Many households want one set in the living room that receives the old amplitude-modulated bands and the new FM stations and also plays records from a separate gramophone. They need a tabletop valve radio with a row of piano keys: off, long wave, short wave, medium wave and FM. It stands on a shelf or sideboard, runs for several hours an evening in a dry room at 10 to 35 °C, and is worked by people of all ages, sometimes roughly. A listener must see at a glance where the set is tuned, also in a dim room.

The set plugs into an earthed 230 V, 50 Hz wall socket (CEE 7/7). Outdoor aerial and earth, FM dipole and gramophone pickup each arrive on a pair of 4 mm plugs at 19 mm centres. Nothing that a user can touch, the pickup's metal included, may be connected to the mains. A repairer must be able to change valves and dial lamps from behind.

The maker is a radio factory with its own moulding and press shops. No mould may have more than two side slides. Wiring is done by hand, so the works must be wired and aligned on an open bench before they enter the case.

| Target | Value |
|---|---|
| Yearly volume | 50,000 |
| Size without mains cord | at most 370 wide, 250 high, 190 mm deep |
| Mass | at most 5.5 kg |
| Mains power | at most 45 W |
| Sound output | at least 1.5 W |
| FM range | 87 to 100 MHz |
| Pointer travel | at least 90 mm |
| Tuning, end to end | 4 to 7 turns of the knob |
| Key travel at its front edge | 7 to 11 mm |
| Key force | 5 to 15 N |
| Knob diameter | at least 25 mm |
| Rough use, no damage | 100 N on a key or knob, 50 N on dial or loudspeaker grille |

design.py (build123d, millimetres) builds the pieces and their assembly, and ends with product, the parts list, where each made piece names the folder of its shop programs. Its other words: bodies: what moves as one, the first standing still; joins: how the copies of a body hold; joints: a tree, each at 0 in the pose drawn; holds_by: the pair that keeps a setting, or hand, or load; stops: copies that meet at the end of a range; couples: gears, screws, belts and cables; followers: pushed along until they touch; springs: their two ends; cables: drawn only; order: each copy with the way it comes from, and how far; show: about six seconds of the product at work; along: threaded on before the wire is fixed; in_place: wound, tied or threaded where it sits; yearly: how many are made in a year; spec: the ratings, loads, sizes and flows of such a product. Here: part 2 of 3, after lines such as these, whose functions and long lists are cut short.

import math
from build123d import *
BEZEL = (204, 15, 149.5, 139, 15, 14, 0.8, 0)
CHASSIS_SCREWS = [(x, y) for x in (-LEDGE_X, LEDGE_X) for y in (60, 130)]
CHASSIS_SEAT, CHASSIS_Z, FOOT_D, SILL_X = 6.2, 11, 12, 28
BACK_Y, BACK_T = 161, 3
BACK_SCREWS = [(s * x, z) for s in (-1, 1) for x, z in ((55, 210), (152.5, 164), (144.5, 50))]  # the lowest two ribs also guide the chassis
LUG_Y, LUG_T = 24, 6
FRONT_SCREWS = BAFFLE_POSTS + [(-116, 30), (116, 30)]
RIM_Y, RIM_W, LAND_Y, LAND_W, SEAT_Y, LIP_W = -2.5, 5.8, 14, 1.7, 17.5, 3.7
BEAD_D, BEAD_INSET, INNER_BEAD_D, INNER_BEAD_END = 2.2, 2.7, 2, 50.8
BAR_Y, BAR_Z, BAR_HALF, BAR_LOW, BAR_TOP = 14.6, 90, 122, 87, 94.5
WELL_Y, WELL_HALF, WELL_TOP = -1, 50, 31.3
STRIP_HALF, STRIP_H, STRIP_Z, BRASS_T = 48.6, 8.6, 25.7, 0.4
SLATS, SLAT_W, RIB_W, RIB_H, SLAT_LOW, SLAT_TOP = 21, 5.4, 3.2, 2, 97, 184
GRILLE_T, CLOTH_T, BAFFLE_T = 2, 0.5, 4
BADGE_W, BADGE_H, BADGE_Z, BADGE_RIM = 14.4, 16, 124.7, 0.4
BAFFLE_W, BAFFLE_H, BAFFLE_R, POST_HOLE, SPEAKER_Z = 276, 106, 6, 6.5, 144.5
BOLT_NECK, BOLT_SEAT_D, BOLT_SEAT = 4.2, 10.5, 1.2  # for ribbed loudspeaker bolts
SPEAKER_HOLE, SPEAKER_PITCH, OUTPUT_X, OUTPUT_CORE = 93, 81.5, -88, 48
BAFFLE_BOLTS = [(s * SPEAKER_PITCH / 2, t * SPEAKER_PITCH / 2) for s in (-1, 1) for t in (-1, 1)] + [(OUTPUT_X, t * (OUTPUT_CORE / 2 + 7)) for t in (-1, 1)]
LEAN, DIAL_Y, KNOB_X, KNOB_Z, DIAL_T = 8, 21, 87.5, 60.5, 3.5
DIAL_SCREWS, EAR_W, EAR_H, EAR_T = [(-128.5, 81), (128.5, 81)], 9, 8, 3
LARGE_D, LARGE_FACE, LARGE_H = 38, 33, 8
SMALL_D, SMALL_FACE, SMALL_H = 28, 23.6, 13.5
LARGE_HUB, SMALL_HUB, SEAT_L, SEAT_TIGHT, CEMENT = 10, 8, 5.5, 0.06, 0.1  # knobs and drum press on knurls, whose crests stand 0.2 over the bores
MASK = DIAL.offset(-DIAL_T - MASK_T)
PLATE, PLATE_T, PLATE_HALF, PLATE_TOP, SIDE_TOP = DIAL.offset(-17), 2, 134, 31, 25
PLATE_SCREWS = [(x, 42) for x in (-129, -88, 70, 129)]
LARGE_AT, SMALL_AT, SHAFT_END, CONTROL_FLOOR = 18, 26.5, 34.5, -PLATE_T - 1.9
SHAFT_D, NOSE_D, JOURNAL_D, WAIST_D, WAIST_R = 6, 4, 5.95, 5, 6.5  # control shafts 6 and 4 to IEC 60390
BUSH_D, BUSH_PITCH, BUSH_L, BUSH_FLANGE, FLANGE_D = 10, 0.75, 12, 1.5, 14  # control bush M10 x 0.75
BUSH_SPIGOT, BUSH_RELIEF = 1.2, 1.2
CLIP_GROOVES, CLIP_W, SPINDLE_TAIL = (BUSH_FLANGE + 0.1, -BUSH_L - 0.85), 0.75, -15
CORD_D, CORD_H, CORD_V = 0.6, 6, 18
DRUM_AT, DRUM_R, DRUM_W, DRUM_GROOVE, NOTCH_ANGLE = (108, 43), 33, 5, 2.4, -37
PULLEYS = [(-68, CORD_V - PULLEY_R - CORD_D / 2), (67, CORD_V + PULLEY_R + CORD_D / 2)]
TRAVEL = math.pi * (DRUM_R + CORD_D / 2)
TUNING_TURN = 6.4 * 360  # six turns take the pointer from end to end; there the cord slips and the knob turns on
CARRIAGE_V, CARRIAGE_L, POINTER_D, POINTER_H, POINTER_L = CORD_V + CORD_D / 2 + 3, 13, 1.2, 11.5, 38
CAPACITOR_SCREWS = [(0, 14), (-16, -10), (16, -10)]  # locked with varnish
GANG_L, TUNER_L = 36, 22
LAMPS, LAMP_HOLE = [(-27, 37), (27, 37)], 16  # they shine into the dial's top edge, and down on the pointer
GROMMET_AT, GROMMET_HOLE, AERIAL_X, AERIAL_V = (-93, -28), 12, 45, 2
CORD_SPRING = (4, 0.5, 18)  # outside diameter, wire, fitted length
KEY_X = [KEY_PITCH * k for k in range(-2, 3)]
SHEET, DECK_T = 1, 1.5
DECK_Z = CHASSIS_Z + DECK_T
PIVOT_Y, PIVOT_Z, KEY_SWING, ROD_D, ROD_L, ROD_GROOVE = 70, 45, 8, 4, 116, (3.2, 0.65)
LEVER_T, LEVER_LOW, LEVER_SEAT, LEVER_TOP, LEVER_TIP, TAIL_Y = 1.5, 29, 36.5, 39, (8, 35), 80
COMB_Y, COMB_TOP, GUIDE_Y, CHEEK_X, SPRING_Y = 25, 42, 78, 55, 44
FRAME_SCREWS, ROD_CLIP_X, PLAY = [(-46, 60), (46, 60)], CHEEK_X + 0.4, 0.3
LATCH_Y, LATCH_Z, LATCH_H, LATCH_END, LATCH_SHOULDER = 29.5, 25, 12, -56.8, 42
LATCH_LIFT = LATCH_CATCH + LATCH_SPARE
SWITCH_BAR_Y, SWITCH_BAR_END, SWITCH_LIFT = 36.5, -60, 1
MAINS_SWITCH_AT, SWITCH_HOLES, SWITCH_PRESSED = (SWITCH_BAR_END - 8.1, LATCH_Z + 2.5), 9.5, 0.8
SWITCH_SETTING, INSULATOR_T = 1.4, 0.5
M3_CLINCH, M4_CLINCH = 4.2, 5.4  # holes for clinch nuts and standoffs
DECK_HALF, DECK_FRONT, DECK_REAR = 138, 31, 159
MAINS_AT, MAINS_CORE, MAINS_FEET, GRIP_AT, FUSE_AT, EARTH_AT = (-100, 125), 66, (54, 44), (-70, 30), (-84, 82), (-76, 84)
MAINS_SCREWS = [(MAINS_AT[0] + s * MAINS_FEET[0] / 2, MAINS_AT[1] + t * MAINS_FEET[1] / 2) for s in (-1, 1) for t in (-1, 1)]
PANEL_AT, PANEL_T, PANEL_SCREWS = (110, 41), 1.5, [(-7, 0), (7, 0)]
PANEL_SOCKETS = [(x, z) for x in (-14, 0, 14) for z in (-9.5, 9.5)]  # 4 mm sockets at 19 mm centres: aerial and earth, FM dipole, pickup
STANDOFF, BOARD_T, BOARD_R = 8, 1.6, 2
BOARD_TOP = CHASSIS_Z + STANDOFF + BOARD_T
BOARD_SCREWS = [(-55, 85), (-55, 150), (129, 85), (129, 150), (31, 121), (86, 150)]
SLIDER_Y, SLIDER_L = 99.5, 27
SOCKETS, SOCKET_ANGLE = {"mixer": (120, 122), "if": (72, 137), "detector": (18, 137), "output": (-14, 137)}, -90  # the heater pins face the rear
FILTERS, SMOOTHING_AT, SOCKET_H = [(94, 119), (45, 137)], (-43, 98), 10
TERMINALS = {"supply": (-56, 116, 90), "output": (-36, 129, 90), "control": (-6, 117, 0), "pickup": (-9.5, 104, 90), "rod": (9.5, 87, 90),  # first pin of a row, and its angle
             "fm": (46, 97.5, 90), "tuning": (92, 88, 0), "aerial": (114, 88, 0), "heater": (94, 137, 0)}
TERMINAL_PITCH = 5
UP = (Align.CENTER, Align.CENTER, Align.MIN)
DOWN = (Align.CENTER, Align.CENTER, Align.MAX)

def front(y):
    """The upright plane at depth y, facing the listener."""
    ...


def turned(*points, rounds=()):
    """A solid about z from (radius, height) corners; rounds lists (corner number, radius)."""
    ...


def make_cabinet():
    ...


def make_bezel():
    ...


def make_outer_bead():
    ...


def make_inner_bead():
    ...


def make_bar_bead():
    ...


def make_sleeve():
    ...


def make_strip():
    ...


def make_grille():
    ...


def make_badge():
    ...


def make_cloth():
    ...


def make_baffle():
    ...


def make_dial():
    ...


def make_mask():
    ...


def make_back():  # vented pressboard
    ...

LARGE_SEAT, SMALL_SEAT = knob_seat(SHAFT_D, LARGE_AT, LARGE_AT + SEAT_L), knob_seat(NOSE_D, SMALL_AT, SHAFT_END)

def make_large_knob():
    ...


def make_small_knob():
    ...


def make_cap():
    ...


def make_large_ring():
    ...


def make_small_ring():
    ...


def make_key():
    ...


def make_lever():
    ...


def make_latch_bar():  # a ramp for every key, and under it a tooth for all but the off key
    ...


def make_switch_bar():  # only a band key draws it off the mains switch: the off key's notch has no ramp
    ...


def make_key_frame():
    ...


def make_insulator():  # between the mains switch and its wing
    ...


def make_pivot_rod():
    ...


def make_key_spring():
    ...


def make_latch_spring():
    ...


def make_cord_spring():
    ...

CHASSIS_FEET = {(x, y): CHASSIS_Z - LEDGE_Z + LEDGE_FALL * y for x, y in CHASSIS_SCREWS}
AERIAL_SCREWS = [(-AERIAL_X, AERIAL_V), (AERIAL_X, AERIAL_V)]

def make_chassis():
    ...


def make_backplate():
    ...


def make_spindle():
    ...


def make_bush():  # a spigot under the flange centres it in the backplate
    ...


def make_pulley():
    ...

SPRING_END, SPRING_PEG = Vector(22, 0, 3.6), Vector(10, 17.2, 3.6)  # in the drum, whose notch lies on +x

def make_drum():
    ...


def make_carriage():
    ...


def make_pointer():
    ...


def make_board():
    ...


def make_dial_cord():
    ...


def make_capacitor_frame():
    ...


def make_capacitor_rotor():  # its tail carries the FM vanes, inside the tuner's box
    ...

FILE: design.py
def make_control_body():
    with BuildPart() as body:
        add(turned((0, -20), (12, -20), (12, 0), (BUSH_D / 2, 0), (BUSH_D / 2, 8), (SHAFT_D / 2 + 0.04, 8), (SHAFT_D / 2 + 0.04, -2), (0, -2), rounds=((1, 1),)))
        with Locations((10, 0, 0)):  # peg against turning
            Cylinder(1.5, PLATE_T, align=UP)
        with Locations(*[(x, 14, z) for x in (-5, 0, 5) for z in (-6, -16)]):
            Box(2.2, 8, 0.5)
    return body.part


def make_tone_shaft():  # the splines on the bought shafts are left smooth
    bore = NOSE_D / 2 + 0.04
    return turned((bore, CONTROL_FLOOR), (SHAFT_D / 2, CONTROL_FLOOR), *LARGE_SEAT, (bore, LARGE_AT + SEAT_L))

def make_volume_shaft():
    return turned((0, CONTROL_FLOOR), (NOSE_D / 2, CONTROL_FLOOR), *SMALL_SEAT, (0, SHAFT_END))


def make_lamp_holder():  # E10; it takes only the lamp's cap, and pulls out to the rear by hand, with its lamp
    r = LAMP_HOLE / 2 - 0.05
    with BuildPart() as holder:
        add(turned((0, -9), (r, -9), (r, -1.5), (r + 2, -1.5), (r + 2, 0), (r, 0), (r, PLATE_T), (r + 0.45, PLATE_T + 0.4), (r - 0.3, PLATE_T + 2.2), (r - 1, PLATE_T + 2.2), (r - 1, -7), (0, -7)))
        with Locations((0, 0, -7)):
            with PolarLocations(0, 2, 45, 180):
                Box(5, 24, 20, align=UP, mode=Mode.SUBTRACT)
            Cylinder(6, 14, align=UP)
        with Locations((0, 0, 7)):
            Hole(5, 10.5)
        with Locations((-3, 0, -9), (3, 0, -9)):
            Box(0.5, 2.5, 5, align=DOWN)
    return holder.part


def make_lamp():  # E10, globe of 11, 23 long
    with BuildPart() as lamp:
        add(turned((0, -3.5), (5, -3.5), (5, 8.5), (3.5, 10), (3.5, 12), (0, 12)))
        with Locations((0, 0, 14)):
            Sphere(5.5)
    return lamp.part


def make_aerial():
    with BuildPart() as aerial:
        with Locations((0, 18, -30)):
            Cylinder(5, 140, rotation=(0, 90, 0))
            with Locations((-24, 0), (24, 0)):
                Cylinder(6.5, 26, rotation=(0, 90, 0))
        for x in (-AERIAL_X, AERIAL_X):  # two mounts
            with BuildSketch(Plane.YZ.offset(x)):
                Polygon((-5, 0), (-5, -1.5), (5, -1.5), (11, -37), (25, -37), (25, -24), (9, 0), align=None)
            extrude(amount=4, both=True)
            with Locations((x, 0, 0)):
                Hole(1.6, 2)
    return aerial.part


def wound_core(core):
    """An EI core along y, the coil across x, four tags on each side."""
    stack, high = core * 0.45, core * 5 / 6
    with BuildPart() as transformer:
        Box(stack, core, high, align=UP)
        with BuildSketch(Plane.XY.offset(high * 0.2)):
            RectangleRounded(stack + core * 0.36, core * 0.64, 6)
        extrude(amount=high * 0.6)
        with Locations((0, 0, high * 0.8)), GridLocations(stack + core * 0.25, 8, 2, 4):
            Box(0.6, 3, 6, align=UP)
    return transformer.part


def make_output_transformer():  # in a clamp with two feet
    with BuildPart() as transformer:
        add(wound_core(OUTPUT_CORE))
        Box(OUTPUT_CORE * 0.45, OUTPUT_CORE + 26, 1, align=UP)
        with Locations((0, 0, 1)), GridLocations(0, OUTPUT_CORE + 14, 1, 2):
            Hole(2.25, 1)
    return transformer.part


def make_mains_transformer():  # 3 above the deck, on two brackets with two feet each
    along, across = MAINS_FEET
    with BuildPart() as transformer:
        add(wound_core(MAINS_CORE))
        with Locations((0, 0, -3)):
            with GridLocations(0, along, 1, 2):
                Box(across + 12, 12, 1, align=UP)
                Box(MAINS_CORE * 0.45, 12, 3, align=UP)
            with GridLocations(across, along, 2, 2):
                Cylinder(2.25, 1, align=UP, mode=Mode.SUBTRACT)
    return transformer.part


def make_speaker():
    with BuildPart() as speaker:
        add(turned((45, 0), (46, 0), (46, -2), (33, -23), (30, -23), (30, -39), (0, -39), (0, -22), (32, -22), (45, -2)))
        with PolarLocations(39, 4), Locations((0, 0, -12)):
            Box(12, 36, 10, mode=Mode.SUBTRACT)
        with BuildSketch():
            Circle(51)
            with PolarLocations(0, 2, 45, 180):
                SlotCenterToCenter(SPEAKER_PITCH * math.sqrt(2), 12)
            Circle(45, mode=Mode.SUBTRACT)
            with Locations(*BAFFLE_BOLTS[:4]):
                Circle(2.25, mode=Mode.SUBTRACT)
        extrude(amount=-2)
        with Locations((-31, -3, -24), (-31, 3, -24)):
            Box(10, 2.4, 0.5)
    return speaker.part


def make_cone():
    return turned((0, -13), (14, -18), (38, -5), (43.05, -5), (42.8, -5.4), (38.2, -5.4), (14, -18.5), (0, -13.5))


def make_switch_case():  # subminiature microswitch 20 x 10 x 6.4
    with BuildPart() as case:
        with Locations((0, 2.2, 0)):
            Box(19.8, 10.2, 6.4, align=UP)
        with Locations(*[(x, -6.1, 3.2) for x in (-8, 0.8, 8)]):
            Box(0.5, 6.4, 3.2)
        with GridLocations(SWITCH_HOLES, 0, 2, 1):
            Hole(1.175)
        with Locations((-2.5, 6.3, 3.2)):
            Cylinder(1.05, 2.4, rotation=(90, 0, 0), mode=Mode.SUBTRACT)
    return case.part


def make_switch_plunger():
    with BuildPart() as plunger:
        with Locations((-2.5, 7.5 - SWITCH_PRESSED, 3.2)):
            Cylinder(1, 2.8, rotation=(90, 0, 0))
    return plunger.part


def make_band_switch():
    with BuildPart() as switch:
        Box(11, SLIDER_L, 10, align=UP)
        with Locations((0, -1, 4.5)):
            Box(4.1, SLIDER_L, 5.1, mode=Mode.SUBTRACT)
    return switch.part


def make_slider():
    with BuildPart() as slider:
        with Locations((0, TAIL_Y - SLIDER_Y, 4.5)):
            Box(4, SLIDER_L, 5, align=(Align.CENTER, Align.MIN, Align.CENTER))
    return slider.part


NOVAL = PolarLocations(5.95, 9, 36, 324).locations  # noval base: nine pins of 1.02 on a circle of 11.9


def make_valve(height):
    with BuildPart() as valve:
        add(turned((0, 0), (11, 0), (11, height - 6), (2, height - 5), (1, height), (0, height), rounds=((1, 2), (2, 7))))
        with Locations(*NOVAL):
            Cylinder(0.51, 7, align=DOWN)
    return valve.part


def make_socket():
    with BuildPart() as socket:
        add(turned((0, 0), (11.5, 0), (11.5, 4), (9.5, 4), (9.5, SOCKET_H), (0, SOCKET_H)))
        with Locations((0, 0, SOCKET_H)), Locations(*NOVAL):
            Hole(0.5, 8)
    return socket.part


def make_filter():
    with BuildPart() as can:
        with BuildSketch():
            RectangleRounded(22, 22, 2)
        extrude(amount=48)
        Box(20, 20, 2, align=UP, mode=Mode.SUBTRACT)  # the pin base stands clear of the board
        with Locations((0, 0, 48)), GridLocations(10, 10, 2, 2):  # ferrite screw cores
            Hole(2, 3)
    return can.part


TUNER_SOCKET = Location((0, 21, -TUNER_L / 2), (-90, 0, 0))


def make_tuner():  # a screened box on the capacitor's rear plate, round the FM sections of the gang and their coils
    with BuildPart() as tuner:
        Box(44, 42, TUNER_L, align=DOWN)
        Hole(SHAFT_D / 2 + 0.04, TUNER_L - 3)
        with Locations(TUNER_SOCKET), Locations(*NOVAL):
            Hole(0.5, 8)
        with Locations((0, -14, -TUNER_L)), GridLocations(6, 0, 7, 1):  # feed-throughs: output, earth, anode supply, heater, dipole
            Box(2, 0.6, 4, align=DOWN)
    return tuner.part


def make_socket_panel():  # the tubes are open at both ends, so that a pin of any length goes home
    with BuildPart() as panel:
        Box(44, 34, PANEL_T, align=UP)
        with Locations(*PANEL_SOCKETS):
            add(turned((0, -13), (2.5, -13), (2.5, 0), (3.5, 0), (3.5, 5), (0, 5)))
            with Locations((0, 2.25, -14)):  # solder tag
                Box(2, 0.4, 5)
            Hole(2)
        with Locations(*PANEL_SCREWS):
            Hole(1.6)
    return panel.part


def make_fuse_holder():  # for a fuse 5 x 20 to IEC 60127; thread M12 x 1
    with BuildPart() as holder:
        add(turned((0, -24), (5.2, -24), (5.2, -10), (6, -10), (6, 0), (7.5, 0), (7.5, 3), (4, 3), (4, -5), (2.6, -5), (2.6, -20), (0, -20)))
        with GridLocations(0, 13, 1, 2):
            Box(12, 2, 10, align=DOWN, mode=Mode.SUBTRACT)
        with Locations((-3, 0, -24), (3, 0, -24)):
            Box(0.5, 2.8, 6, align=DOWN)
    return holder.part


def make_fuse_cap():
    with BuildPart() as cap:
        add(turned((0, 0), (2.55, 0), (2.55, -4), (4, -4), (4, 3), (6, 3), (6, 7), (0, 7)))
        with Locations((0, 0, 7)):
            Box(1.2, 12, 3, mode=Mode.SUBTRACT)
    return cap.part


def make_grommet():
    r = GROMMET_HOLE / 2
    return turned((r - 2, 2), (r - 2, -PLATE_T - 2), (r + 2, -PLATE_T - 2), (r + 2, -PLATE_T), (r, -PLATE_T), (r, 0), (r + 2, 0), (r + 2, 2))


def make_buffer():  # on the key frame, where it backs the dial's lower edge
    with BuildPart() as buffer:
        with Locations((0, COMB_Y, COMB_TOP)):
            Box(12, 4, 2.5, align=(Align.CENTER, Align.MAX, Align.MAX))
        split(bisect_by=MASK, keep=Keep.BOTTOM)
    return buffer.part


def make_cord_grip():
    with BuildPart() as grip:
        add(turned((3.4, -9.6), (5.1, -9.6), (6.5, -DECK_T - 0.1), (5.9, -DECK_T - 0.1), (5.9, 0), (7.5, 0), (7.5, 6.4), (3.4, 6.4)))
        with Locations((0, 0, -5)), GridLocations(0, 15.6, 1, 2):
            Box(15, 5, 10, mode=Mode.SUBTRACT)
    return grip.part

def make_plug():  # CEE 7/7
    with BuildPart() as plug:
        add(turned((0, 0), (18.4, 0), (18.4, 17.5), (19.75, 17.5), (19.75, 21), (9, 38), (5, 62), (0, 62)))
        for x, y, across in ((36.8, 0, (5, 5.4)), (0, 41.5, (9, 9.5))):  # grooves for the socket's ribs, channels with the earth strips
            with Locations((-x / 2, -y / 2, 0), (x / 2, y / 2, 0)):
                Box(*across, 17.5, align=UP, mode=Mode.SUBTRACT)
        with Locations((0, 10, 0)):
            Cylinder(2.6, 16, align=UP, mode=Mode.SUBTRACT)
        with GridLocations(19, 0, 2, 1):
            Cylinder(2.4, 19, align=DOWN)
    return plug.part


def make_earth_tag():
    with BuildPart() as tag:
        with BuildSketch():
            Circle(3.5)
            Rectangle(14, 3.5, align=(Align.MAX, Align.CENTER))
            Circle(2.15, mode=Mode.SUBTRACT)
        extrude(amount=0.3)
    return tag.part


def make_screw(d, length, head, high, point=0):
    return turned((0, -length), (d / 2 - (0.4 * d if point else 0.3), -length), (d / 2, (point or 0.3) - length), (d / 2, 0), (head / 2, 0), (head / 2, high), (0, high), rounds=((5, high / 2),))


def make_washer(bore, outside, t):
    return turned((bore / 2, 0), (outside / 2, 0), (outside / 2, t), (bore / 2, t))


def make_nut(d, flats, t):
    with BuildPart() as nut:
        with BuildSketch():
            RegularPolygon(flats / 2, 6, major_radius=False)
            Circle(d / 2, mode=Mode.SUBTRACT)
        extrude(amount=t)
    return nut.part


def make_flange_nut():
    with BuildPart() as nut:
        add([make_nut(4, 7, 4.6), make_washer(4, 10, 0.8)])
    return nut.part


def make_clinch_nut(d, hole, outside, t):
    return turned((d / 2, -0.9), (hole / 2, -0.9), (hole / 2, 0), (outside / 2, 0), (outside / 2, t), (d / 2, t))


def make_baffle_bolt():  # the ribs on its neck stand 0.3 over the hole and are left smooth
    neck, under = BOLT_NECK / 2, BOLT_SEAT - BAFFLE_T
    return turned((0, -11), (2, -11), (2, under), (neck, under), (neck, 0), (5, 0), (5, 1), (0, 1))


def make_clip(groove, outside, t):
    with BuildPart() as clip:
        add(make_washer(groove, outside, t))
        Box(groove * 0.85, outside, 2 * t, align=(Align.CENTER, Align.MAX, Align.CENTER), mode=Mode.SUBTRACT)
    return clip.part


def on_plate(x, v, h=0):
    return PLATE.location * Pos(x, v, h)


def on_front(x, y, z):
    return front(y).location * Pos(x, z)


def place(location, *point):
    return list((location * Pos(*point)).position)


FLIP = Rot(0, 180, 0)
BAFFLE_Y = SEAT_Y + GRILLE_T + CLOTH_T
drum_place = on_plate(*DRUM_AT, CORD_H - DRUM_W / 2) * Rot(0, 0, NOTCH_ANGLE)
capacitor_place, control_place, *lamp_places = (on_plate(*p, -PLATE_T) for p in (DRUM_AT, (-KNOB_X, 0), *LAMPS))
tuner_place, socket_places = capacitor_place * Pos(0, 0, -GANG_L), [Location((x, y, BOARD_TOP), SOCKET_ANGLE) for x, y in SOCKETS.values()]
aerial_place, carriage_place = on_plate(0, AERIAL_V, -PLATE_T), on_plate(TRAVEL / 2, CARRIAGE_V)
speaker_place, output_place = on_front(0, LUG_Y, SPEAKER_Z), on_front(OUTPUT_X, LUG_Y, SPEAKER_Z) * FLIP
fuse_place, grip_place, panel_place = (on_front(x, DECK_REAR, z) * FLIP for x, z in (FUSE_AT, GRIP_AT, PANEL_AT))
mains_place, plug_place = Location((*MAINS_AT, DECK_Z + 3), -90), Location((20, 225, 19.75), (0, -90, 0))
switch_place = Plane((MAINS_SWITCH_AT[0], COMB_Y + SHEET + INSULATOR_T, MAINS_SWITCH_AT[1]), x_dir=(0, 0, 1), z_dir=(0, 1, 0)).location
bush_places = on_plate(-KNOB_X, 0), on_plate(KNOB_X, 0, -PLATE_T) * FLIP
spring_way = (SPRING_PEG - SPRING_END).normalized()
spring_start = SPRING_PEG - spring_way * (CORD_SPRING[2] + 1.5)

if __name__ == "__main__":
    lever, key, key_spring, band_switch, slider, socket, if_filter = make_lever(), make_key(), make_key_spring(), make_band_switch(), make_slider(), make_socket(), make_filter()
    large_knob, small_knob, large_ring, small_ring, cap, pulley = make_large_knob(), make_small_knob(), make_large_ring(), make_small_ring(), make_cap(), make_pulley()
    m3, short_m3, m4, m3_nut, m4_nut = make_screw(3, 10, 5.6, 2.4), make_screw(3, 6, 5.6, 2.4), make_screw(4, 10, 8, 3.1), make_nut(3, 5.5, 4), make_nut(4, 7, 5)
    m3_clinch, m4_clinch = make_clinch_nut(3, M3_CLINCH, 6.3, 1.5), make_clinch_nut(4, M4_CLINCH, 7.9, 2)
    shoulder_screw = turned((0, -7), (1.5, -7), (1.5, 0), (2, 0), (2, 10), (3.5, 10), (3.5, 13), (0, 13))
    assembly = Compound(children=[
        Location() * make_cabinet(),  # Cabinet-1
        Location() * make_bezel(),  # Bezel-1
        Location() * make_outer_bead(),  # Outer bead-1
        Pos(0, RIM_Y, BEZEL[1] + BEAD_INSET) * make_sleeve(),  # Joint sleeve-1
        Location() * make_inner_bead(),  # Inner bead-1
        Pos(0, BAR_Y, BAR_Z) * make_bar_bead(),  # Crossbar bead-1
        on_front(0, WELL_Y, STRIP_Z) * make_strip(),  # Key strip-1
        Location() * make_grille(),  # Grille-1
        on_front(0, SEAT_Y - RIB_H, BADGE_Z) * make_badge(),  # Badge-1
        on_front(0, BAFFLE_Y, SPEAKER_Z) * make_cloth(),  # Grille cloth-1
        on_front(0, BAFFLE_Y, SPEAKER_Z) * make_baffle(),  # Baffle-1
        speaker_place * make_speaker(),  # Loudspeaker-1
        speaker_place * make_cone(),  # Loudspeaker cone-1
        output_place * make_output_transformer(),  # Output transformer-1
        *[on_front(x, BAFFLE_Y + BOLT_SEAT, SPEAKER_Z + z) * make_baffle_bolt() for x, z in BAFFLE_BOLTS],  # Baffle bolt
        *[on_front(x, LUG_Y + (1 if x == OUTPUT_X else 2), SPEAKER_Z + z) * FLIP * make_flange_nut() for x, z in BAFFLE_BOLTS],  # Baffle nut
        Location() * make_dial(),  # Dial-1
        Location() * make_mask(),  # Dial mask-1
        Location() * make_buffer(),  # Dial buffer-1
        *[on_front(x, LUG_Y + EAR_T, z) * FLIP * make_screw(2.9, 9.5, 5.5, 2.4, 2.3) for x, z in DIAL_SCREWS],  # Dial screw
        *[on_front(x, LUG_Y + LUG_T, z) * FLIP * make_screw(2.9, 13, 5.5, 2.4, 2.3) for x, z in FRONT_SCREWS],  # Bezel screw
        Location() * make_back(),  # Back-1
        *[on_front(x, BACK_Y + BACK_T, z) * FLIP * make_washer(3.7, 11, 0.8) for x, z in BACK_SCREWS],  # Back washer
        *[on_front(x, BACK_Y + BACK_T + 0.8, z) * FLIP * make_screw(3.5, 13, 6.6, 2.9, 2.8) for x, z in BACK_SCREWS],  # Back screw
        Location() * make_chassis(),  # Chassis-1
        *[Pos(x, y, DECK_Z - h) * m4_clinch for (x, y), h in CHASSIS_FEET.items()],  # Chassis nut
        *[Pos(x, y, CHASSIS_SEAT) * FLIP * make_screw(4, 8, 8, 3.1) for x, y in CHASSIS_SCREWS],  # Chassis screw
        Location() * make_key_frame(),  # Key frame-1
        *[Pos(x, y, CHASSIS_Z) * FLIP * short_m3 for x, y in FRAME_SCREWS + PLATE_SCREWS],  # Deck screw
        *[Pos(x, y, DECK_Z + t) * m3_clinch for points, t in ((FRAME_SCREWS, SHEET), (PLATE_SCREWS, PLATE_T)) for x, y in points],  # Deck nut
        *[Pos(x, 0, 0) * lever for x in KEY_X],  # Key lever
        *[Pos(x, 0, 0) * key for x in KEY_X],  # Key
        *[Pos(x, SPRING_Y, DECK_Z + SHEET) * key_spring for x in KEY_X],  # Key spring
        Location((0, PIVOT_Y, PIVOT_Z), (0, 90, 0)) * make_pivot_rod(),  # Pivot rod-1
        *[Location((s * (ROD_CLIP_X + 0.025), PIVOT_Y, PIVOT_Z), (0, s * 90, 0)) * make_clip(3.2, 7, 0.6) for s in (-1, 1)],  # Rod clip
        Pos(0, LATCH_Y, 0) * make_latch_bar(),  # Latch bar-1
        Pos(0, SWITCH_BAR_Y, 0) * make_switch_bar(),  # Switch bar-1
        *[Location((LATCH_SHOULDER, y, LATCH_Z), (0, 90, 0)) * make_latch_spring() for y in (LATCH_Y, SWITCH_BAR_Y)],  # Latch spring
        switch_place * make_switch_case(),  # Mains switch-1
        switch_place * make_switch_plunger(),  # Mains switch plunger-1
        switch_place * make_insulator(),  # Insulator-1
        *[switch_place * Pos(s * SWITCH_HOLES / 2, 0, 6.4) * make_washer(2.2, 5, 0.3) for s in (-1, 1)],  # Switch washer
        *[switch_place * Pos(s * SWITCH_HOLES / 2, 0, 6.7) * make_screw(2, 12, 4, 1.6) for s in (-1, 1)],  # Switch screw
        *[switch_place * Pos(s * SWITCH_HOLES / 2, 0, -INSULATOR_T - SHEET) * FLIP * make_nut(2, 4, 2.2) for s in (-1, 1)],  # Switch nut
        Location() * make_backplate(),  # Backplate-1
        on_plate(*GROMMET_AT) * make_grommet(),  # Grommet-1
        control_place * make_control_body(),  # Volume and tone control-1
        on_plate(-KNOB_X, 0) * make_tone_shaft(),  # Tone shaft-1
        on_plate(-KNOB_X, 0) * make_volume_shaft(),  # Volume shaft-1
        *[p * make_washer(BUSH_D + 0.2, 14, 0.5) for p in bush_places],  # Bush washer
        *[p * Pos(0, 0, 0.5) * make_nut(BUSH_D, 12, 2) for p in bush_places],  # Bush nut
        on_plate(KNOB_X, 0) * make_bush(),  # Spindle bush-1
        on_plate(KNOB_X, 0) * make_spindle(),  # Tuning spindle-1
        *[on_plate(KNOB_X, 0, z + 0.025) * make_clip(4, 9, 0.7) for z in CLIP_GROOVES],  # Spindle clip
        capacitor_place * make_capacitor_frame(),  # Tuning capacitor-1
        capacitor_place * make_capacitor_rotor(),  # Capacitor rotor-1
        tuner_place * make_tuner(),  # FM tuner-1
        tuner_place * TUNER_SOCKET * make_valve(49),  # FM valve-1
        *[capacitor_place * Pos(x, v, PLATE_T) * short_m3 for x, v in CAPACITOR_SCREWS],  # Capacitor screw
        drum_place * make_drum(),  # Drum-1
        drum_place * Plane(spring_start, z_dir=spring_way).location * make_cord_spring(),  # Cord spring-1
        *[on_plate(x, v, 0.1) * pulley for x, v in PULLEYS],  # Pulley
        *[on_plate(x, v) * shoulder_screw for x, v in PULLEYS],  # Pulley screw
        *[on_plate(x, v, -PLATE_T) * FLIP * m3_nut for x, v in PULLEYS],  # Pulley nut
        on_plate(0, 0, CORD_H) * make_dial_cord(),  # Dial cord-1
        carriage_place * make_carriage(),  # Carriage-1
        carriage_place * make_pointer(),  # Pointer-1
        carriage_place * Pos(0, 0, -PLATE_T - 1) * make_washer(3.2, 9, 0.8),  # Carriage washer-1
        carriage_place * Pos(0, 0, -PLATE_T - 1) * FLIP * make_screw(2.9, 6.5, 5.5, 2.4, 2.3),  # Carriage screw-1
        *[p * make_lamp_holder() for p in lamp_places],  # Lamp holder
        *[p * make_lamp() for p in lamp_places],  # Dial lamp
        aerial_place * make_aerial(),  # Ferrite aerial-1
        *[on_plate(x, v) * m3 for x, v in AERIAL_SCREWS],  # Aerial screw
        *[on_plate(x, v, -PLATE_T - 1.5) * FLIP * m3_nut for x, v in AERIAL_SCREWS],  # Aerial nut
        *[on_plate(x, 0, LARGE_AT) * large_knob for x in (-KNOB_X, KNOB_X)],  # Large knob
        *[on_plate(x, 0, LARGE_AT + LARGE_H) * large_ring for x in (-KNOB_X, KNOB_X)],  # Large ring
        *[on_plate(x, 0, SMALL_AT) * small_knob for x in (-KNOB_X, KNOB_X)],  # Small knob
        *[on_plate(x, 0, SMALL_AT + SMALL_H) * small_ring for x in (-KNOB_X, KNOB_X)],  # Small ring
        *[on_plate(x, 0, SMALL_AT + SMALL_H - BRASS_T) * cap for x in (-KNOB_X, KNOB_X)],  # Knob cap
        Pos(0, 0, CHASSIS_Z + STANDOFF) * make_board(),  # Circuit board-1
        *[Pos(x, y, CHASSIS_Z) * make_washer(3, M3_CLINCH, STANDOFF) for x, y in BOARD_SCREWS],  # Standoff
        *[Pos(x, y, BOARD_TOP) * make_washer(3.1, 5.6, 1) for x, y in BOARD_SCREWS],  # Board washer
        *[Pos(x, y, BOARD_TOP + 1) * make_screw(3, 8, 5.6, 2.4) for x, y in BOARD_SCREWS],  # Board screw
        *[Pos(x, SLIDER_Y, BOARD_TOP) * band_switch for x in KEY_X[1:]],  # Band switch
        *[Pos(x, SLIDER_Y, BOARD_TOP) * slider for x in KEY_X[1:]],  # Band switch slider
        *[p * socket for p in socket_places],  # Valve socket
        socket_places[0] * Pos(0, 0, SOCKET_H) * make_valve(60),  # Mixer valve-1
        socket_places[1] * Pos(0, 0, SOCKET_H) * make_valve(54),  # IF valve-1
        socket_places[2] * Pos(0, 0, SOCKET_H) * make_valve(60),  # Detector valve-1
        socket_places[3] * Pos(0, 0, SOCKET_H) * make_valve(71),  # Output valve-1
        *[Pos(x, y, BOARD_TOP) * if_filter for x, y in FILTERS],  # IF filter
        Pos(*SMOOTHING_AT, BOARD_TOP) * turned((0, 0), (12.5, 0), (12.5, 50), (0, 50), rounds=((2, 1.5),)),  # Smoothing capacitor-1
        panel_place * make_socket_panel(),  # Socket panel-1
        *[panel_place * Pos(x, z, PANEL_T) * short_m3 for x, z in PANEL_SCREWS],  # Panel screw
        *[panel_place * Pos(x, z, -DECK_T) * FLIP * m3_clinch for x, z in PANEL_SCREWS],  # Panel nut
        mains_place * make_mains_transformer(),  # Mains transformer-1
        *[Pos(x, y, CHASSIS_Z) * FLIP * m4 for x, y in MAINS_SCREWS],  # Transformer screw
        *[Pos(x, y, DECK_Z + 1) * m4_nut for x, y in MAINS_SCREWS],  # Transformer nut
        Pos(*EARTH_AT, CHASSIS_Z) * FLIP * m4,  # Earth screw-1
        Pos(*EARTH_AT, DECK_Z) * make_washer(4.3, 8, 0.5),  # Lock washer-1
        Pos(*EARTH_AT, DECK_Z + 0.5) * make_earth_tag(),  # Earth tag-1
        Pos(*EARTH_AT, DECK_Z + 0.8) * m4_nut,  # Earth nut-1
        fuse_place * make_fuse_holder(),  # Fuse holder-1
        fuse_place * Pos(0, 0, -DECK_T) * FLIP * make_nut(12, 14, 2),  # Fuse holder nut-1
        fuse_place * Cylinder(2.5, 20, align=DOWN),  # Fuse-1
        fuse_place * make_fuse_cap(),  # Fuse cap-1
        grip_place * make_cord_grip(),  # Cord grip-1
        plug_place * make_plug(),  # Mains plug-1
    ])


def made(name, material, finish, **more):
    return {name: {"folder": name.lower().replace(" ", "_"), "material": material, "finish": finish, **more}}


def unit(name, sold_as, material, finish, grams, **more):
    return {name: {"bought": sold_as, "material": material, "finish": finish, "grams": grams, **more}}


def thread(male, d, pitch, x, y, z0, z1):
    return {"male": male, "d": d, "pitch": pitch, "from": [x, y, z0], "to": [x, y, z1]}


def copies(name, count, first=1):
    return [f"{name}-{k}" for k in range(first, first + count)]


def put(names, way, travel):
    return {"put": [names] if isinstance(names, str) else names, "from": list(way), "travel": travel}


def group(name, first, *steps):
    return {"group": name, "steps": [{"put": [first] if isinstance(first, str) else first}, *steps]}


def tag(location, x, y, z, way=(0, 0, 1)):
    """A terminal of a placed unit, and the way in which a wire leaves it."""
    return place(location, x, y, z), tuple(Vector(place(location, *way)) - location.position)


def pin(row, k):
    x, y, angle = TERMINALS[row]
    return tag(Location((x, y, BOARD_TOP), angle), k * TERMINAL_PITCH, 0, 0)


def tuner_tag(k):
    return tag(tuner_place, 6 * (k - 3), -14, -TUNER_L - 4, BELOW)


def socket_tag(k):
    x, z = PANEL_SOCKETS[k]
    return tag(panel_place, x, z + 2.25, -16.5, BELOW)


def winding(location, core, side, end):
    return tag(location, side * core * 0.35, end * 4, core * 2 / 3 + 6)


def lead(colour, *route, d=1.4):
    *route, (end, way) = route
    return {"d": d, "finish": f"{colour} plastic", "through": [["cabinet", list(p), list(w)] for p, w in (*route, (end, -Vector(way)))]}


CREAM, IVORY, STEEL = "#dcc79a plastic", "#ece6d2 plastic", "steel DC01"
SPEAKER, CONTROL = "loudspeaker 102 mm, 4 ohm, 3 W", "concentric potentiometer 1M log + 500k, splined shafts 4 and 6, bush M10"
CAPACITOR = "tuning capacitor 2 x 500 pF with trimmers, splined shaft 6, and screened FM tuner 87 to 100 MHz on the same rotor"
BAND_SWITCH = "slider switch, four poles, spring return, changes over at 1.5 of its 4 mm"
MICROSWITCH = "snap-action mains switch 20 x 10 x 6.4, 5 A 250 V"
FORE, AFT, ABOVE, BELOW, LEFT, RIGHT = (0, -1, 0), (0, 1, 0), (0, 0, 1), (0, 0, -1), (-1, 0, 0), (1, 0, 0)
OUT, IN, UPHILL = tuple(PLATE.z_dir), tuple(-PLATE.z_dir), tuple(PLATE.y_dir)
KEYS = ["off", "long wave", "short wave", "medium wave", "FM"]

VALVES = ["Mixer valve-1", "IF valve-1", "Detector valve-1", "Output valve-1", "FM valve-1"]
SOLDERED = copies("Valve socket", 4) + copies("IF filter", 2) + ["Smoothing capacitor-1"]
SLIDER_TRAVEL = (PIVOT_Z - 22) * math.radians(KEY_SWING)
CORD_END = tag(grip_place, 0, 0, -9, BELOW)

product = {
    "name": "Tabletop valve radio",
    "yearly": 50000,
    "pieces": {
        **made("Cabinet", "bakelite", "#101014 plastic"),
        **made("Bezel", "PS", CREAM),
        **made("Outer bead", "brass C260", "bronze"),
        **made("Joint sleeve", "brass C260", "bronze"),
        **made("Inner bead", "brass C260", "brass"),
        **made("Crossbar bead", "brass C260", "brass"),
        **made("Key strip", "brass C260", "#39332e paint"),
        **made("Grille", "PS", "#a07c4c plastic"),
        **made("Badge", "brass C260", "bronze"),
        **made("Grille cloth", "fabric", "#cdbd9f fabric"),
        **made("Baffle", "MDF", "MDF"),
        **made("Dial", "acrylic", "clear"),
        **made("Dial mask", "PET", "#58222c plastic"),
        **made("Back", "card", "#6b4a2e card"),  # pressboard
        **made("Large knob", "ABS", IVORY),
        **made("Small knob", "ABS", IVORY),
        **made("Large ring", "brass C260", "brass"),
        **made("Small ring", "brass C260", "brass"),
        **made("Knob cap", "brass C260", "brass"),
        **made("Key", "PS", CREAM),
        **made("Key lever", STEEL, "zinc steel"),
        **made("Latch bar", STEEL, "zinc steel"),
        **made("Switch bar", STEEL, "zinc steel"),
        **made("Key frame", STEEL, "zinc steel"),
        **made("Insulator", "PET", "white plastic"),
        **made("Pivot rod", "free-cutting steel 11SMnPb30", "zinc steel"),
        **made("Key spring", "spring steel", "steel"),
        **made("Latch spring", "spring steel", "steel"),
        **made("Cord spring", "spring steel", "steel"),
        **made("Chassis", STEEL, "zinc steel"),
        **made("Backplate", STEEL, "black paint"),
        **made("Tuning spindle", "free-cutting steel 11SMnPb30", "steel"),
        **made("Spindle bush", "brass C360", "brass", threads=[thread(True, BUSH_D, BUSH_PITCH, 0, 0, -BUSH_SPIGOT - BUSH_RELIEF, -BUSH_L)]),
        **made("Pulley", "brass C360", "brass"),
        **made("Drum", "ABS", "black plastic"),
        **made("Carriage", "HIPS", "black plastic"),
        **made("Pointer", "brass C260", "white paint"),
        **made("Circuit board", "FR4", "green plastic"),
        **unit("Loudspeaker", SPEAKER, "zinc steel", "zinc steel", 270),
        **unit("Loudspeaker cone", SPEAKER, "paper", "black paper", 5, flexible=True),
        **unit("Output transformer", "output transformer EI 48, 2400 to 4 ohm, 3 W, with a hum-bucking tap at 4%", "steel", "dark grey paint", 290),
        **unit("Mains transformer", "isolating transformer EI 66, 230 V to 140 V and 6.3 V, 40 VA, with thermal fuse", "steel", "dark grey paint", 950),
        **unit("Mains switch", MICROSWITCH, "pbt", "black plastic", 1.6),
        **unit("Mains switch plunger", MICROSWITCH, "pbt", "red plastic", 0.02),
        **unit("Band switch", BAND_SWITCH, "pbt", "#7a4a28 plastic", 4),
        **unit("Band switch slider", BAND_SWITCH, "acetal", "white plastic", 1),
        **unit("Volume and tone control", CONTROL, "zinc steel", "zinc steel", 25, threads=[thread(True, BUSH_D, BUSH_PITCH, 0, 0, 1, 8)]),
        **unit("Tone shaft", CONTROL, "brass", "brass", 4),
        **unit("Volume shaft", CONTROL, "steel", "steel", 4),
        **unit("Tuning capacitor", CAPACITOR, "aluminium", "aluminium", 80, threads=[thread(False, 3, 0.5, x, v, 0, -4) for x, v in CAPACITOR_SCREWS]),
        **unit("Capacitor rotor", CAPACITOR, "aluminium", "aluminium", 20),
        **unit("Dial cord", "braided dial cord 0.6 mm", "nylon cord", "black fabric", 0.3, flexible=True),
        **unit("Lamp holder", "snap-in lamp holder E10 for a 16 mm hole", "pa6", "white plastic", 3, threads=[thread(False, 10, 1.81, 0, 0, 7, -3.5)]),
        **unit("Dial lamp", "dial lamp E10, 6.3 V 0.15 A", "glass", "clear", 2, threads=[thread(True, 10, 1.81, 0, 0, 8.5, -3.5)]),
        **unit("Ferrite aerial", "ferrite aerial 10 x 140, with sliding coils of 1.84 mH and 180 uH, on two mounts", "ferrite", "dark grey plastic", 65),
        **unit("Valve socket", "noval valve socket for circuit boards, with centre screen", "ceramic", "white plastic", 6),
        **unit("Mixer valve", "valve UCH81, heater 19 V 0.1 A", "glass", "clear", 14),
        **unit("IF valve", "valve UF89, heater 12.6 V 0.1 A", "glass", "clear", 12),
        **unit("Detector valve", "valve UABC80, heater 28 V 0.1 A", "glass", "clear", 14),
        **unit("Output valve", "valve UL84, heater 45 V 0.1 A", "glass", "clear", 18),
        **unit("FM valve", "valve UCC85, heater 26 V 0.1 A", "glass", "clear", 11),
        **unit("FM tuner", CAPACITOR, "zinc steel", "zinc steel", 45),
        **unit("IF filter", "IF filter in can, 468 kHz and 10.7 MHz", "aluminium", "aluminium", 20),
        **unit("Smoothing capacitor", "electrolytic capacitor 100 + 100 uF, 350 V", "aluminium", "aluminium", 35),
        **unit("Socket panel", "socket panel, six 4 mm sockets", "bakelite", "#5a3420 plastic", 15),
        **unit("Fuse holder", "panel fuse holder 5 x 20, 250 V, M12", "bakelite", "black plastic", 5, threads=[thread(True, 12, 1, 0, 0, 0, -10), thread(False, 8, 1, 0, 0, 3, -5)]),
        **unit("Fuse cap", "screw cap M8 x 1 for a panel fuse holder", "bakelite", "black plastic", 1, threads=[thread(True, 8, 1, 0, 0, 3, -4)]),
        **unit("Fuse holder nut", "thin panel nut M12x1, hexagon 14, 2 thick, brass", "brass", "nickel", 1.1, threads=[thread(False, 12, 1, 0, 0, 0, 2)]),
        **unit("Fuse", "fuse 5 x 20, 315 mA slow, 250 V", "glass", "clear", 1),
        **unit("Cord grip", "snap-in strain relief for a cord of 6.8", "pa6", "black plastic", 1.5),
        **unit("Mains plug", "earthed mains plug CEE 7/7 on a three-core cord, 250 V 10 A", "pvc", "black plastic", 130),
        **unit("Earth tag", "earth solder tag for an M4 screw", "brass, tinned", "tinned", 0.15),
        **unit("Grommet", "rubber grommet for a 12 mm hole, 12 x 8, 2 mm panel", "rubber", "black rubber", 0.95, flexible=True),
        **unit("Dial buffer", "self-adhesive rubber buffer 12 x 2.5 x 3", "rubber", "black rubber", 0.1, flexible=True),
        **unit("Bush washer", "toothed lock washer for a control bush, 10.2 x 14 x 0.5", "spring steel", "zinc steel", 0.25),
        **unit("Lock washer", "serrated lock washer DIN 6798 A 4.3", "spring steel", "zinc steel", 0.15),
        **unit("Bush nut", "thin panel nut M10x0.75, hexagon 12, 2 thick, brass", "brass", "nickel", 0.8, threads=[thread(False, BUSH_D, BUSH_PITCH, 0, 0, 0, 2)]),
        **unit("Pulley screw", "shoulder screw 4 x 10, M3, 12.9", "steel", "blackened steel", 2, threads=[thread(True, 3, 0.5, 0, 0, -1.5, -7)]),
        **unit("Board washer", "spring lock washer M3, DIN 7980, square section, 3.1 x 5.6 x 1", "zinc steel", "zinc steel", 0.1),
        **unit("Baffle bolt", "loudspeaker bolt M4 x 11, flat head 10 x 1, ribbed neck", "steel", "zinc steel", 1.6, threads=[thread(True, 4, 0.7, 0, 0, BOLT_SEAT - BAFFLE_T, -11)]),
        **unit("Baffle nut", "serrated flange nut M4, class 8, zinc plated", "steel, class 8", "zinc steel", 1.46, threads=[thread(False, 4, 0.7, 0, 0, 0, 4.6)]),
        **unit("Back washer", "large or penny washer ISO7093 M3.5, 11 x 0.8, zinc steel", "steel", "zinc steel", 0.53),
        **unit("Carriage washer", "large or penny washer ISO7093 M3, 9 x 0.8, zinc steel", "steel", "zinc steel", 0.35),
        **{name: {"bought": size} for size, names in {
            "DIN6799 3.2": ["Rod clip"], "DIN6799 4": ["Spindle clip"], "CLINCH M3": ["Deck nut", "Panel nut"], "CLINCH M4": ["Chassis nut"], "STANDOFF M3x8": ["Standoff"],
            "TAPPING 2.9x6.5": ["Carriage screw"], "TAPPING 2.9x9.5": ["Dial screw"], "TAPPING 2.9x13": ["Bezel screw"], "TAPPING 3.5x13": ["Back screw"], "ISO7089 M2": ["Switch washer"],
            "ISO7045 M2x12": ["Switch screw"], "ISO7045 M3x6": ["Capacitor screw", "Deck screw", "Panel screw"], "ISO7045 M3x8": ["Board screw"], "ISO7045 M3x10": ["Aerial screw"],
            "ISO7045 M4x8": ["Chassis screw"], "ISO7045 M4x10": ["Transformer screw", "Earth screw"], "ISO10511 M2": ["Switch nut"],
            "ISO10511 M3": ["Pulley nut", "Aerial nut"], "ISO10511 M4": ["Transformer nut", "Earth nut"]}.items() for name in names},
    },
    "bodies": {
        "cabinet": ["Cabinet-1"],
        **{f"{name} key": [f"Key-{k}", f"Key lever-{k}"] for k, name in enumerate(KEYS, 1)},
        **{f"{name} slider": [f"Band switch slider-{k}"] for k, name in enumerate(KEYS[1:], 1)},
        "latch": ["Latch bar-1"],
        "switch bar": ["Switch bar-1"],
        "plunger": ["Mains switch plunger-1"],
        "volume": ["Volume shaft-1", "Small knob-1", "Small ring-1", "Knob cap-1"],
        "tone": ["Tone shaft-1", "Large knob-1", "Large ring-1"],
        "spindle": ["Tuning spindle-1", *copies("Spindle clip", 2), "Large knob-2", "Large ring-2", "Small knob-2", "Small ring-2", "Knob cap-2"],
        "drum": ["Drum-1", "Capacitor rotor-1", "Cord spring-1"],
        "left pulley": ["Pulley-1"],
        "right pulley": ["Pulley-2"],
        "pointer": ["Carriage-1", "Pointer-1", "Carriage washer-1", "Carriage screw-1"],
    },
    "joins": [
        *[[name, "Bezel-1", "glue"] for name in ("Outer bead-1", "Joint sleeve-1", "Inner bead-1", "Crossbar bead-1", "Key strip-1")],  # elastic cement
        ["Badge-1", "Grille-1", "glue"], ["Grille cloth-1", "Baffle-1", "glue"],
        ["Dial mask-1", "Dial-1", "glue"], ["Dial buffer-1", "Key frame-1", "glue"],  # the mask only at its ends, so that the pane keeps its light
        *[[f"Key-{k}", f"Key lever-{k}", "glue"] for k in range(1, 6)],
        *[[f"{trim}-{k}", f"{knob}-{k}", "glue"] for trim, knob in (("Large ring", "Large knob"), ("Small ring", "Small knob"), ("Knob cap", "Small knob")) for k in (1, 2)],
        ["Large knob-1", "Tone shaft-1", "press"], ["Small knob-1", "Volume shaft-1", "press"],  # the fingers of the slit hubs grip splines or knurls
        ["Large knob-2", "Tuning spindle-1", "press"], ["Small knob-2", "Tuning spindle-1", "press"],
        ["Drum-1", "Capacitor rotor-1", "press"], ["Pointer-1", "Carriage-1", "glue"],
        *[[name, "Circuit board-1", "solder"] for name in SOLDERED + copies("Band switch", 4)],
        *[[valve, seat, "press"] for valve, seat in zip(VALVES, copies("Valve socket", 4) + ["FM tuner-1"])],  # sprung contacts grip the pins
        *[[name, host, "press"] for host, names in {
            "Chassis-1": copies("Chassis nut", 4) + copies("Panel nut", 2) + copies("Standoff", 6), "Key frame-1": copies("Deck nut", 2),
            "Backplate-1": copies("Deck nut", 4, 3), "Baffle-1": copies("Baffle bolt", 6)}.items() for name in names],
        *[[name, "Backplate-1", "snap"] for name in copies("Lamp holder", 2) + ["Grommet-1"]], ["Cord grip-1", "Chassis-1", "snap"],
    ],
    "joints": [
        *[{"name": name, "type": "hinge", "on": "cabinet", "moves": f"{name} key", "at": [x, PIVOT_Y, PIVOT_Z], "axis": RIGHT, "range": [0, KEY_SWING],
           "holds_by": "hand" if name == "off" else [f"Key lever-{k}", "Latch bar-1"]} for k, (name, x) in enumerate(zip(KEYS, KEY_X), 1)],
        *[{"name": f"{name} contacts", "type": "slide", "on": "cabinet", "moves": f"{name} slider", "at": [x, SLIDER_Y, BOARD_TOP + 4.5], "axis": AFT, "range": [0, SLIDER_TRAVEL]}
          for name, x in zip(KEYS[1:], KEY_X[1:])],
        {"name": "latch", "type": "slide", "on": "cabinet", "moves": "latch", "at": [0, LATCH_Y, LATCH_Z], "axis": RIGHT, "range": [0, LATCH_LIFT + 0.1]},
        {"name": "switch bar", "type": "slide", "on": "cabinet", "moves": "switch bar", "at": [0, SWITCH_BAR_Y, LATCH_Z], "axis": RIGHT, "range": [0, SWITCH_LIFT + 0.1]},
        {"name": "mains", "type": "slide", "on": "cabinet", "moves": "plunger", "at": [SWITCH_BAR_END, LATCH_Y, LATCH_Z], "axis": RIGHT, "range": [0, SWITCH_PRESSED]},
        *[{"name": name, "type": "hinge", "on": "cabinet", "moves": name, "at": place(PLATE.location, -KNOB_X, 0, 0), "axis": IN, "range": [0, 270],
           "holds_by": [f"{name.title()} shaft-1", "Volume and tone control-1"]} for name in ("volume", "tone")],
        {"name": "tuning", "type": "hinge", "on": "cabinet", "moves": "spindle", "at": place(PLATE.location, KNOB_X, 0, 0), "axis": OUT, "range": [0, TUNING_TURN],
         "holds_by": ["Capacitor rotor-1", "Tuning capacitor-1"]},
        {"name": "drum", "type": "hinge", "on": "cabinet", "moves": "drum", "at": place(drum_place, 0, 0, 0), "axis": OUT, "range": [0, 180]},
        *[{"name": name, "type": "hinge", "on": "cabinet", "moves": name, "at": place(PLATE.location, x, v, CORD_H), "axis": OUT} for name, (x, v) in zip(("left pulley", "right pulley"), PULLEYS)],
        {"name": "pointer", "type": "slide", "on": "cabinet", "moves": "pointer", "at": place(carriage_place, 0, 0, 0), "axis": LEFT, "range": [0, TRAVEL]},
    ],
    "stops": [  # volume, tone and drum stop inside their bought units
        *[{"joint": name, "at": at, "between": [f"Key lever-{k}", "Key frame-1"]} for k, name in enumerate(KEYS, 1) for at in (0, KEY_SWING)],
        {"joint": "latch", "at": 0, "between": ["Latch bar-1", "Key lever-1"]},
        {"joint": "switch bar", "at": 0, "between": ["Switch bar-1", "Key lever-2"]},
        *[{"joint": "pointer", "at": at, "between": ["Carriage-1", "Backplate-1"]} for at in (0, TRAVEL)],
    ],
    "couples": [
        {"follows": "drum", "drive": "tuning", "between": ["Drum-1", "Tuning spindle-1"], "belt": "Dial cord-1"},
        {"follows": "left pulley", "drive": "tuning", "between": ["Pulley-1", "Tuning spindle-1"], "belt": "Dial cord-1"},
        {"follows": "right pulley", "drive": "tuning", "between": ["Pulley-2", "Tuning spindle-1"], "belt": "Dial cord-1", "crossed": True},
        {"follows": "pointer", "drive": "drum", "ratio": TRAVEL / 180, "between": ["Carriage-1", "Drum-1"], "belt": "Dial cord-1"},
    ],
    "followers": [
        {"joint": "latch", "between": ["Latch bar-1", *copies("Key lever", 5)], "toward": -1},
        {"joint": "switch bar", "between": ["Switch bar-1", *copies("Key lever", 4, 2)], "toward": -1},
        {"joint": "mains", "between": ["Mains switch plunger-1", "Switch bar-1"], "toward": 1},
        *[{"joint": f"{name} contacts", "between": [f"Band switch slider-{k}", f"Key lever-{k + 1}"], "toward": -1} for k, name in enumerate(KEYS[1:], 1)],
    ],
    "springs": [
        *[{"copy": f"Key spring-{k}", "from": ["cabinet", [x, SPRING_Y, DECK_Z + SHEET]], "to": [f"{name} key", [x, SPRING_Y, LEVER_LOW]]} for k, (name, x) in enumerate(zip(KEYS, KEY_X), 1)],
        *[{"copy": f"Latch spring-{k}", "from": ["cabinet", [CHEEK_X - SHEET, y, LATCH_Z]], "to": [bar, [LATCH_SHOULDER, y, LATCH_Z]]}
          for k, bar, y in ((1, "latch", LATCH_Y), (2, "switch bar", SWITCH_BAR_Y))],
        {"copy": "Cord spring-1", "from": ["drum", place(drum_place, *SPRING_PEG)], "to": ["drum", place(drum_place, *spring_start)]},
    ],
    "cables": [
        {"d": 6.8, "finish": "black rubber", "through": [["cabinet", place(grip_place, 0, 0, -9), AFT], ["cabinet", place(grip_place, 0, 0, 14), AFT], ["cabinet", [-56, 222, 4], RIGHT], ["cabinet", place(plug_place, 0, 0, 62), RIGHT]]},
        # mains: the live core runs through fuse and switch, which closes when the switch bar leaves it
        lead("brown", CORD_END, ((-70, 144, 50), ABOVE), ((-70, 132, 80), FORE), tag(fuse_place, -3, 0, -30, BELOW), d=2.2),
        lead("brown", tag(fuse_place, 3, 0, -30, BELOW), ((-128, 104, 74), FORE), ((-128, 70, 24), FORE), ((-108, 50, 24), RIGHT), tag(on_plate(*GROMMET_AT), 0, -1.2, 1), tag(switch_place, -8, -9.3, 3.2, FORE), d=2.2),
        lead("brown", tag(switch_place, 8, -9.3, 3.2, FORE), tag(on_plate(*GROMMET_AT), 0, 1.2, 1, BELOW), ((-110, 50, 27), LEFT), ((-130.5, 70, 26), AFT), ((-130.5, 104, 76), AFT), winding(mains_place, MAINS_CORE, -1, -3), d=2.2),
        lead("blue", CORD_END, ((-74, 146, 56), ABOVE), winding(mains_place, MAINS_CORE, -1, 3), d=2.2),
        lead("green", CORD_END, ((-63.5, 140, 24), FORE), ((-63.5, 96, 22), FORE), ((-80, 92, 24), LEFT), tag(Pos(*EARTH_AT, DECK_Z), -13, 0, 0.8), d=2.2),  # the longest core
        # supply, output, loudspeaker and lamps
        *[lead("red", winding(mains_place, MAINS_CORE, 1, end), ((-62, 104 + 4 * k, 70), RIGHT), pin("supply", k)) for k, end in enumerate((3, 1))],
        *[lead("red", pin("output", k), ((-52, 122 + 3 * k, 90), ABOVE), winding(output_place, OUTPUT_CORE, 1, end)) for k, end in enumerate((-3, -1, 3))],
        *[lead("black", winding(output_place, OUTPUT_CORE, -1, end), tag(speaker_place, -35, end, -24, BELOW)) for end in (-3, 3)],
        *[lead("yellow", winding(mains_place, MAINS_CORE, 1, end), ((-70, 92 + end, 96), RIGHT), tag(lamp_places[0], x, 0, -14, BELOW)) for end, x in ((-3, -3), (-1, 3))],
        *[lead("yellow", *[tag(p, x, 0, -14, BELOW) for p in lamp_places]) for x in (-3, 3)],
        # screened leads to the controls and from the pickup, their braids earthed at the board; with the tags up, each track's anticlockwise end is on the right, and is earthed
        *[lead("grey", pin("control", k), ((-30, 76 + 3 * k, 88), LEFT), tag(control_place, x, 18, z, AFT), d=2.6) for k, x, z in ((1, -5, -16), (2, 0, -16), (3, 0, -6))],
        lead("black", pin("control", 0), ((-30, 76, 88), LEFT), tag(control_place, 5, 18, -16, AFT)),
        lead("black", tag(control_place, 5, 18, -16, AFT), tag(control_place, 5, 18, -6, AFT)),
        *[lead(colour, socket_tag(4 + k), ((87, 134, 74 + 2 * k), FORE), ((60, 112, 56 + 2 * k), LEFT), pin("pickup", k), d=d) for k, (colour, d) in enumerate((("black", 1.4), ("grey", 2.6)))],
        # aerials and tuning capacitor
        *[lead("white", pin("rod", k), tag(aerial_place, x, 18, -36.5, BELOW), d=0.8) for k, x in ((0, -13), (0, 13), (1, -35), (2, 35))],
        *[lead("white", socket_tag(k), ((134, 122, 40 + 6 * k), FORE), pin("aerial", k)) for k in (0, 1)],
        *[lead("white", pin("tuning", k), tag(capacitor_place, 10 * (k - 1), -26, -GANG_L / 2, FORE)) for k in range(3)],
        # FM tuner: screened output, earth, anode supply, heater and dipole; no lead is part of its tuned circuits
        *[lead(colour, tuner_tag(k), ((76, 104 - 3 * k, 62), LEFT), pin("fm", k), d=d) for k, (colour, d) in enumerate((("grey", 2.6), ("black", 1.4), ("red", 1.4)))],
        *[lead("yellow", tuner_tag(3 + k), ((98 + 3 * k, 130, 76), AFT), pin("heater", k)) for k in (0, 1)],
        *[lead("white", tuner_tag(5 + k), ((106, 112, 78 + 3 * k), AFT), ((106, 134, 70 + 3 * k), AFT), socket_tag(2 + k)) for k in (0, 1)],
        # the dial cord: the end from the spindle is hooked to the spring, the end from the pointer tied to the peg, and one turn grips the carriage
        *[{"d": CORD_D, "finish": "black fabric", "through": [["drum", *tag(drum_place, *p, RIGHT)] for p in (end, (DRUM_R, 0, DRUM_W / 2))]} for end in (spring_start, SPRING_PEG)],
        {"d": CORD_D, "finish": "black fabric", "through": [["pointer", *tag(carriage_place * Rot(0, 0, 90 * k), 0, CORD_V - CARRIAGE_V, CORD_H + k * CORD_D / 4, RIGHT)] for k in range(5)]},
    ],
    "order": [
        {"put": ["Cabinet-1"]},
        group("bead", "Outer bead-1", {"put": ["Joint sleeve-1"], "along": "Outer bead-1"}),
        group("speaker", ["Loudspeaker-1", "Loudspeaker cone-1"]),
        group("baffle", "Baffle-1", put(copies("Baffle bolt", 6), FORE, 20), put("@speaker", AFT, 20), put("Output transformer-1", AFT, 20),
              put(copies("Baffle nut", 6), AFT, 10), put("Grille cloth-1", FORE, 10)),
        group("front", "Bezel-1", put("@bead", FORE, 10), put(["Inner bead-1", "Crossbar bead-1", "Key strip-1"], FORE, 25), put("Dial-1", AFT, 20), put("Dial mask-1", AFT, 25),
              put(copies("Dial screw", 2), AFT, 15), put("Grille-1", AFT, 20), put("Badge-1", FORE, 25), put("@baffle", AFT, 20)),
        put("@front", FORE, 80), put(copies("Bezel screw", 6), AFT, 15),
        group("key switch", "Key frame-1", put(copies("Deck nut", 2), ABOVE, 10), put(copies("Latch spring", 2), ABOVE, 30),
              put("Latch bar-1", LEFT, 120), put("Switch bar-1", LEFT, 120), put(copies("Key lever", 5), AFT, 75),
              put("Pivot rod-1", RIGHT, 120), put(copies("Rod clip", 2), AFT, 10), put(copies("Key spring", 5), AFT, 10), put("Dial buffer-1", ABOVE, 10), put(copies("Key", 5), ABOVE, 12),
              put("Insulator-1", LEFT, 20), put(["Mains switch-1", "Mains switch plunger-1"], LEFT, 20), put(copies("Switch washer", 2), AFT, 5),
              put(copies("Switch screw", 2), AFT, 15), put(copies("Switch nut", 2), FORE, 8)),
        *[group(f"lamp {k}", f"Lamp holder-{k}", put(f"Dial lamp-{k}", OUT, 15)) for k in (1, 2)],
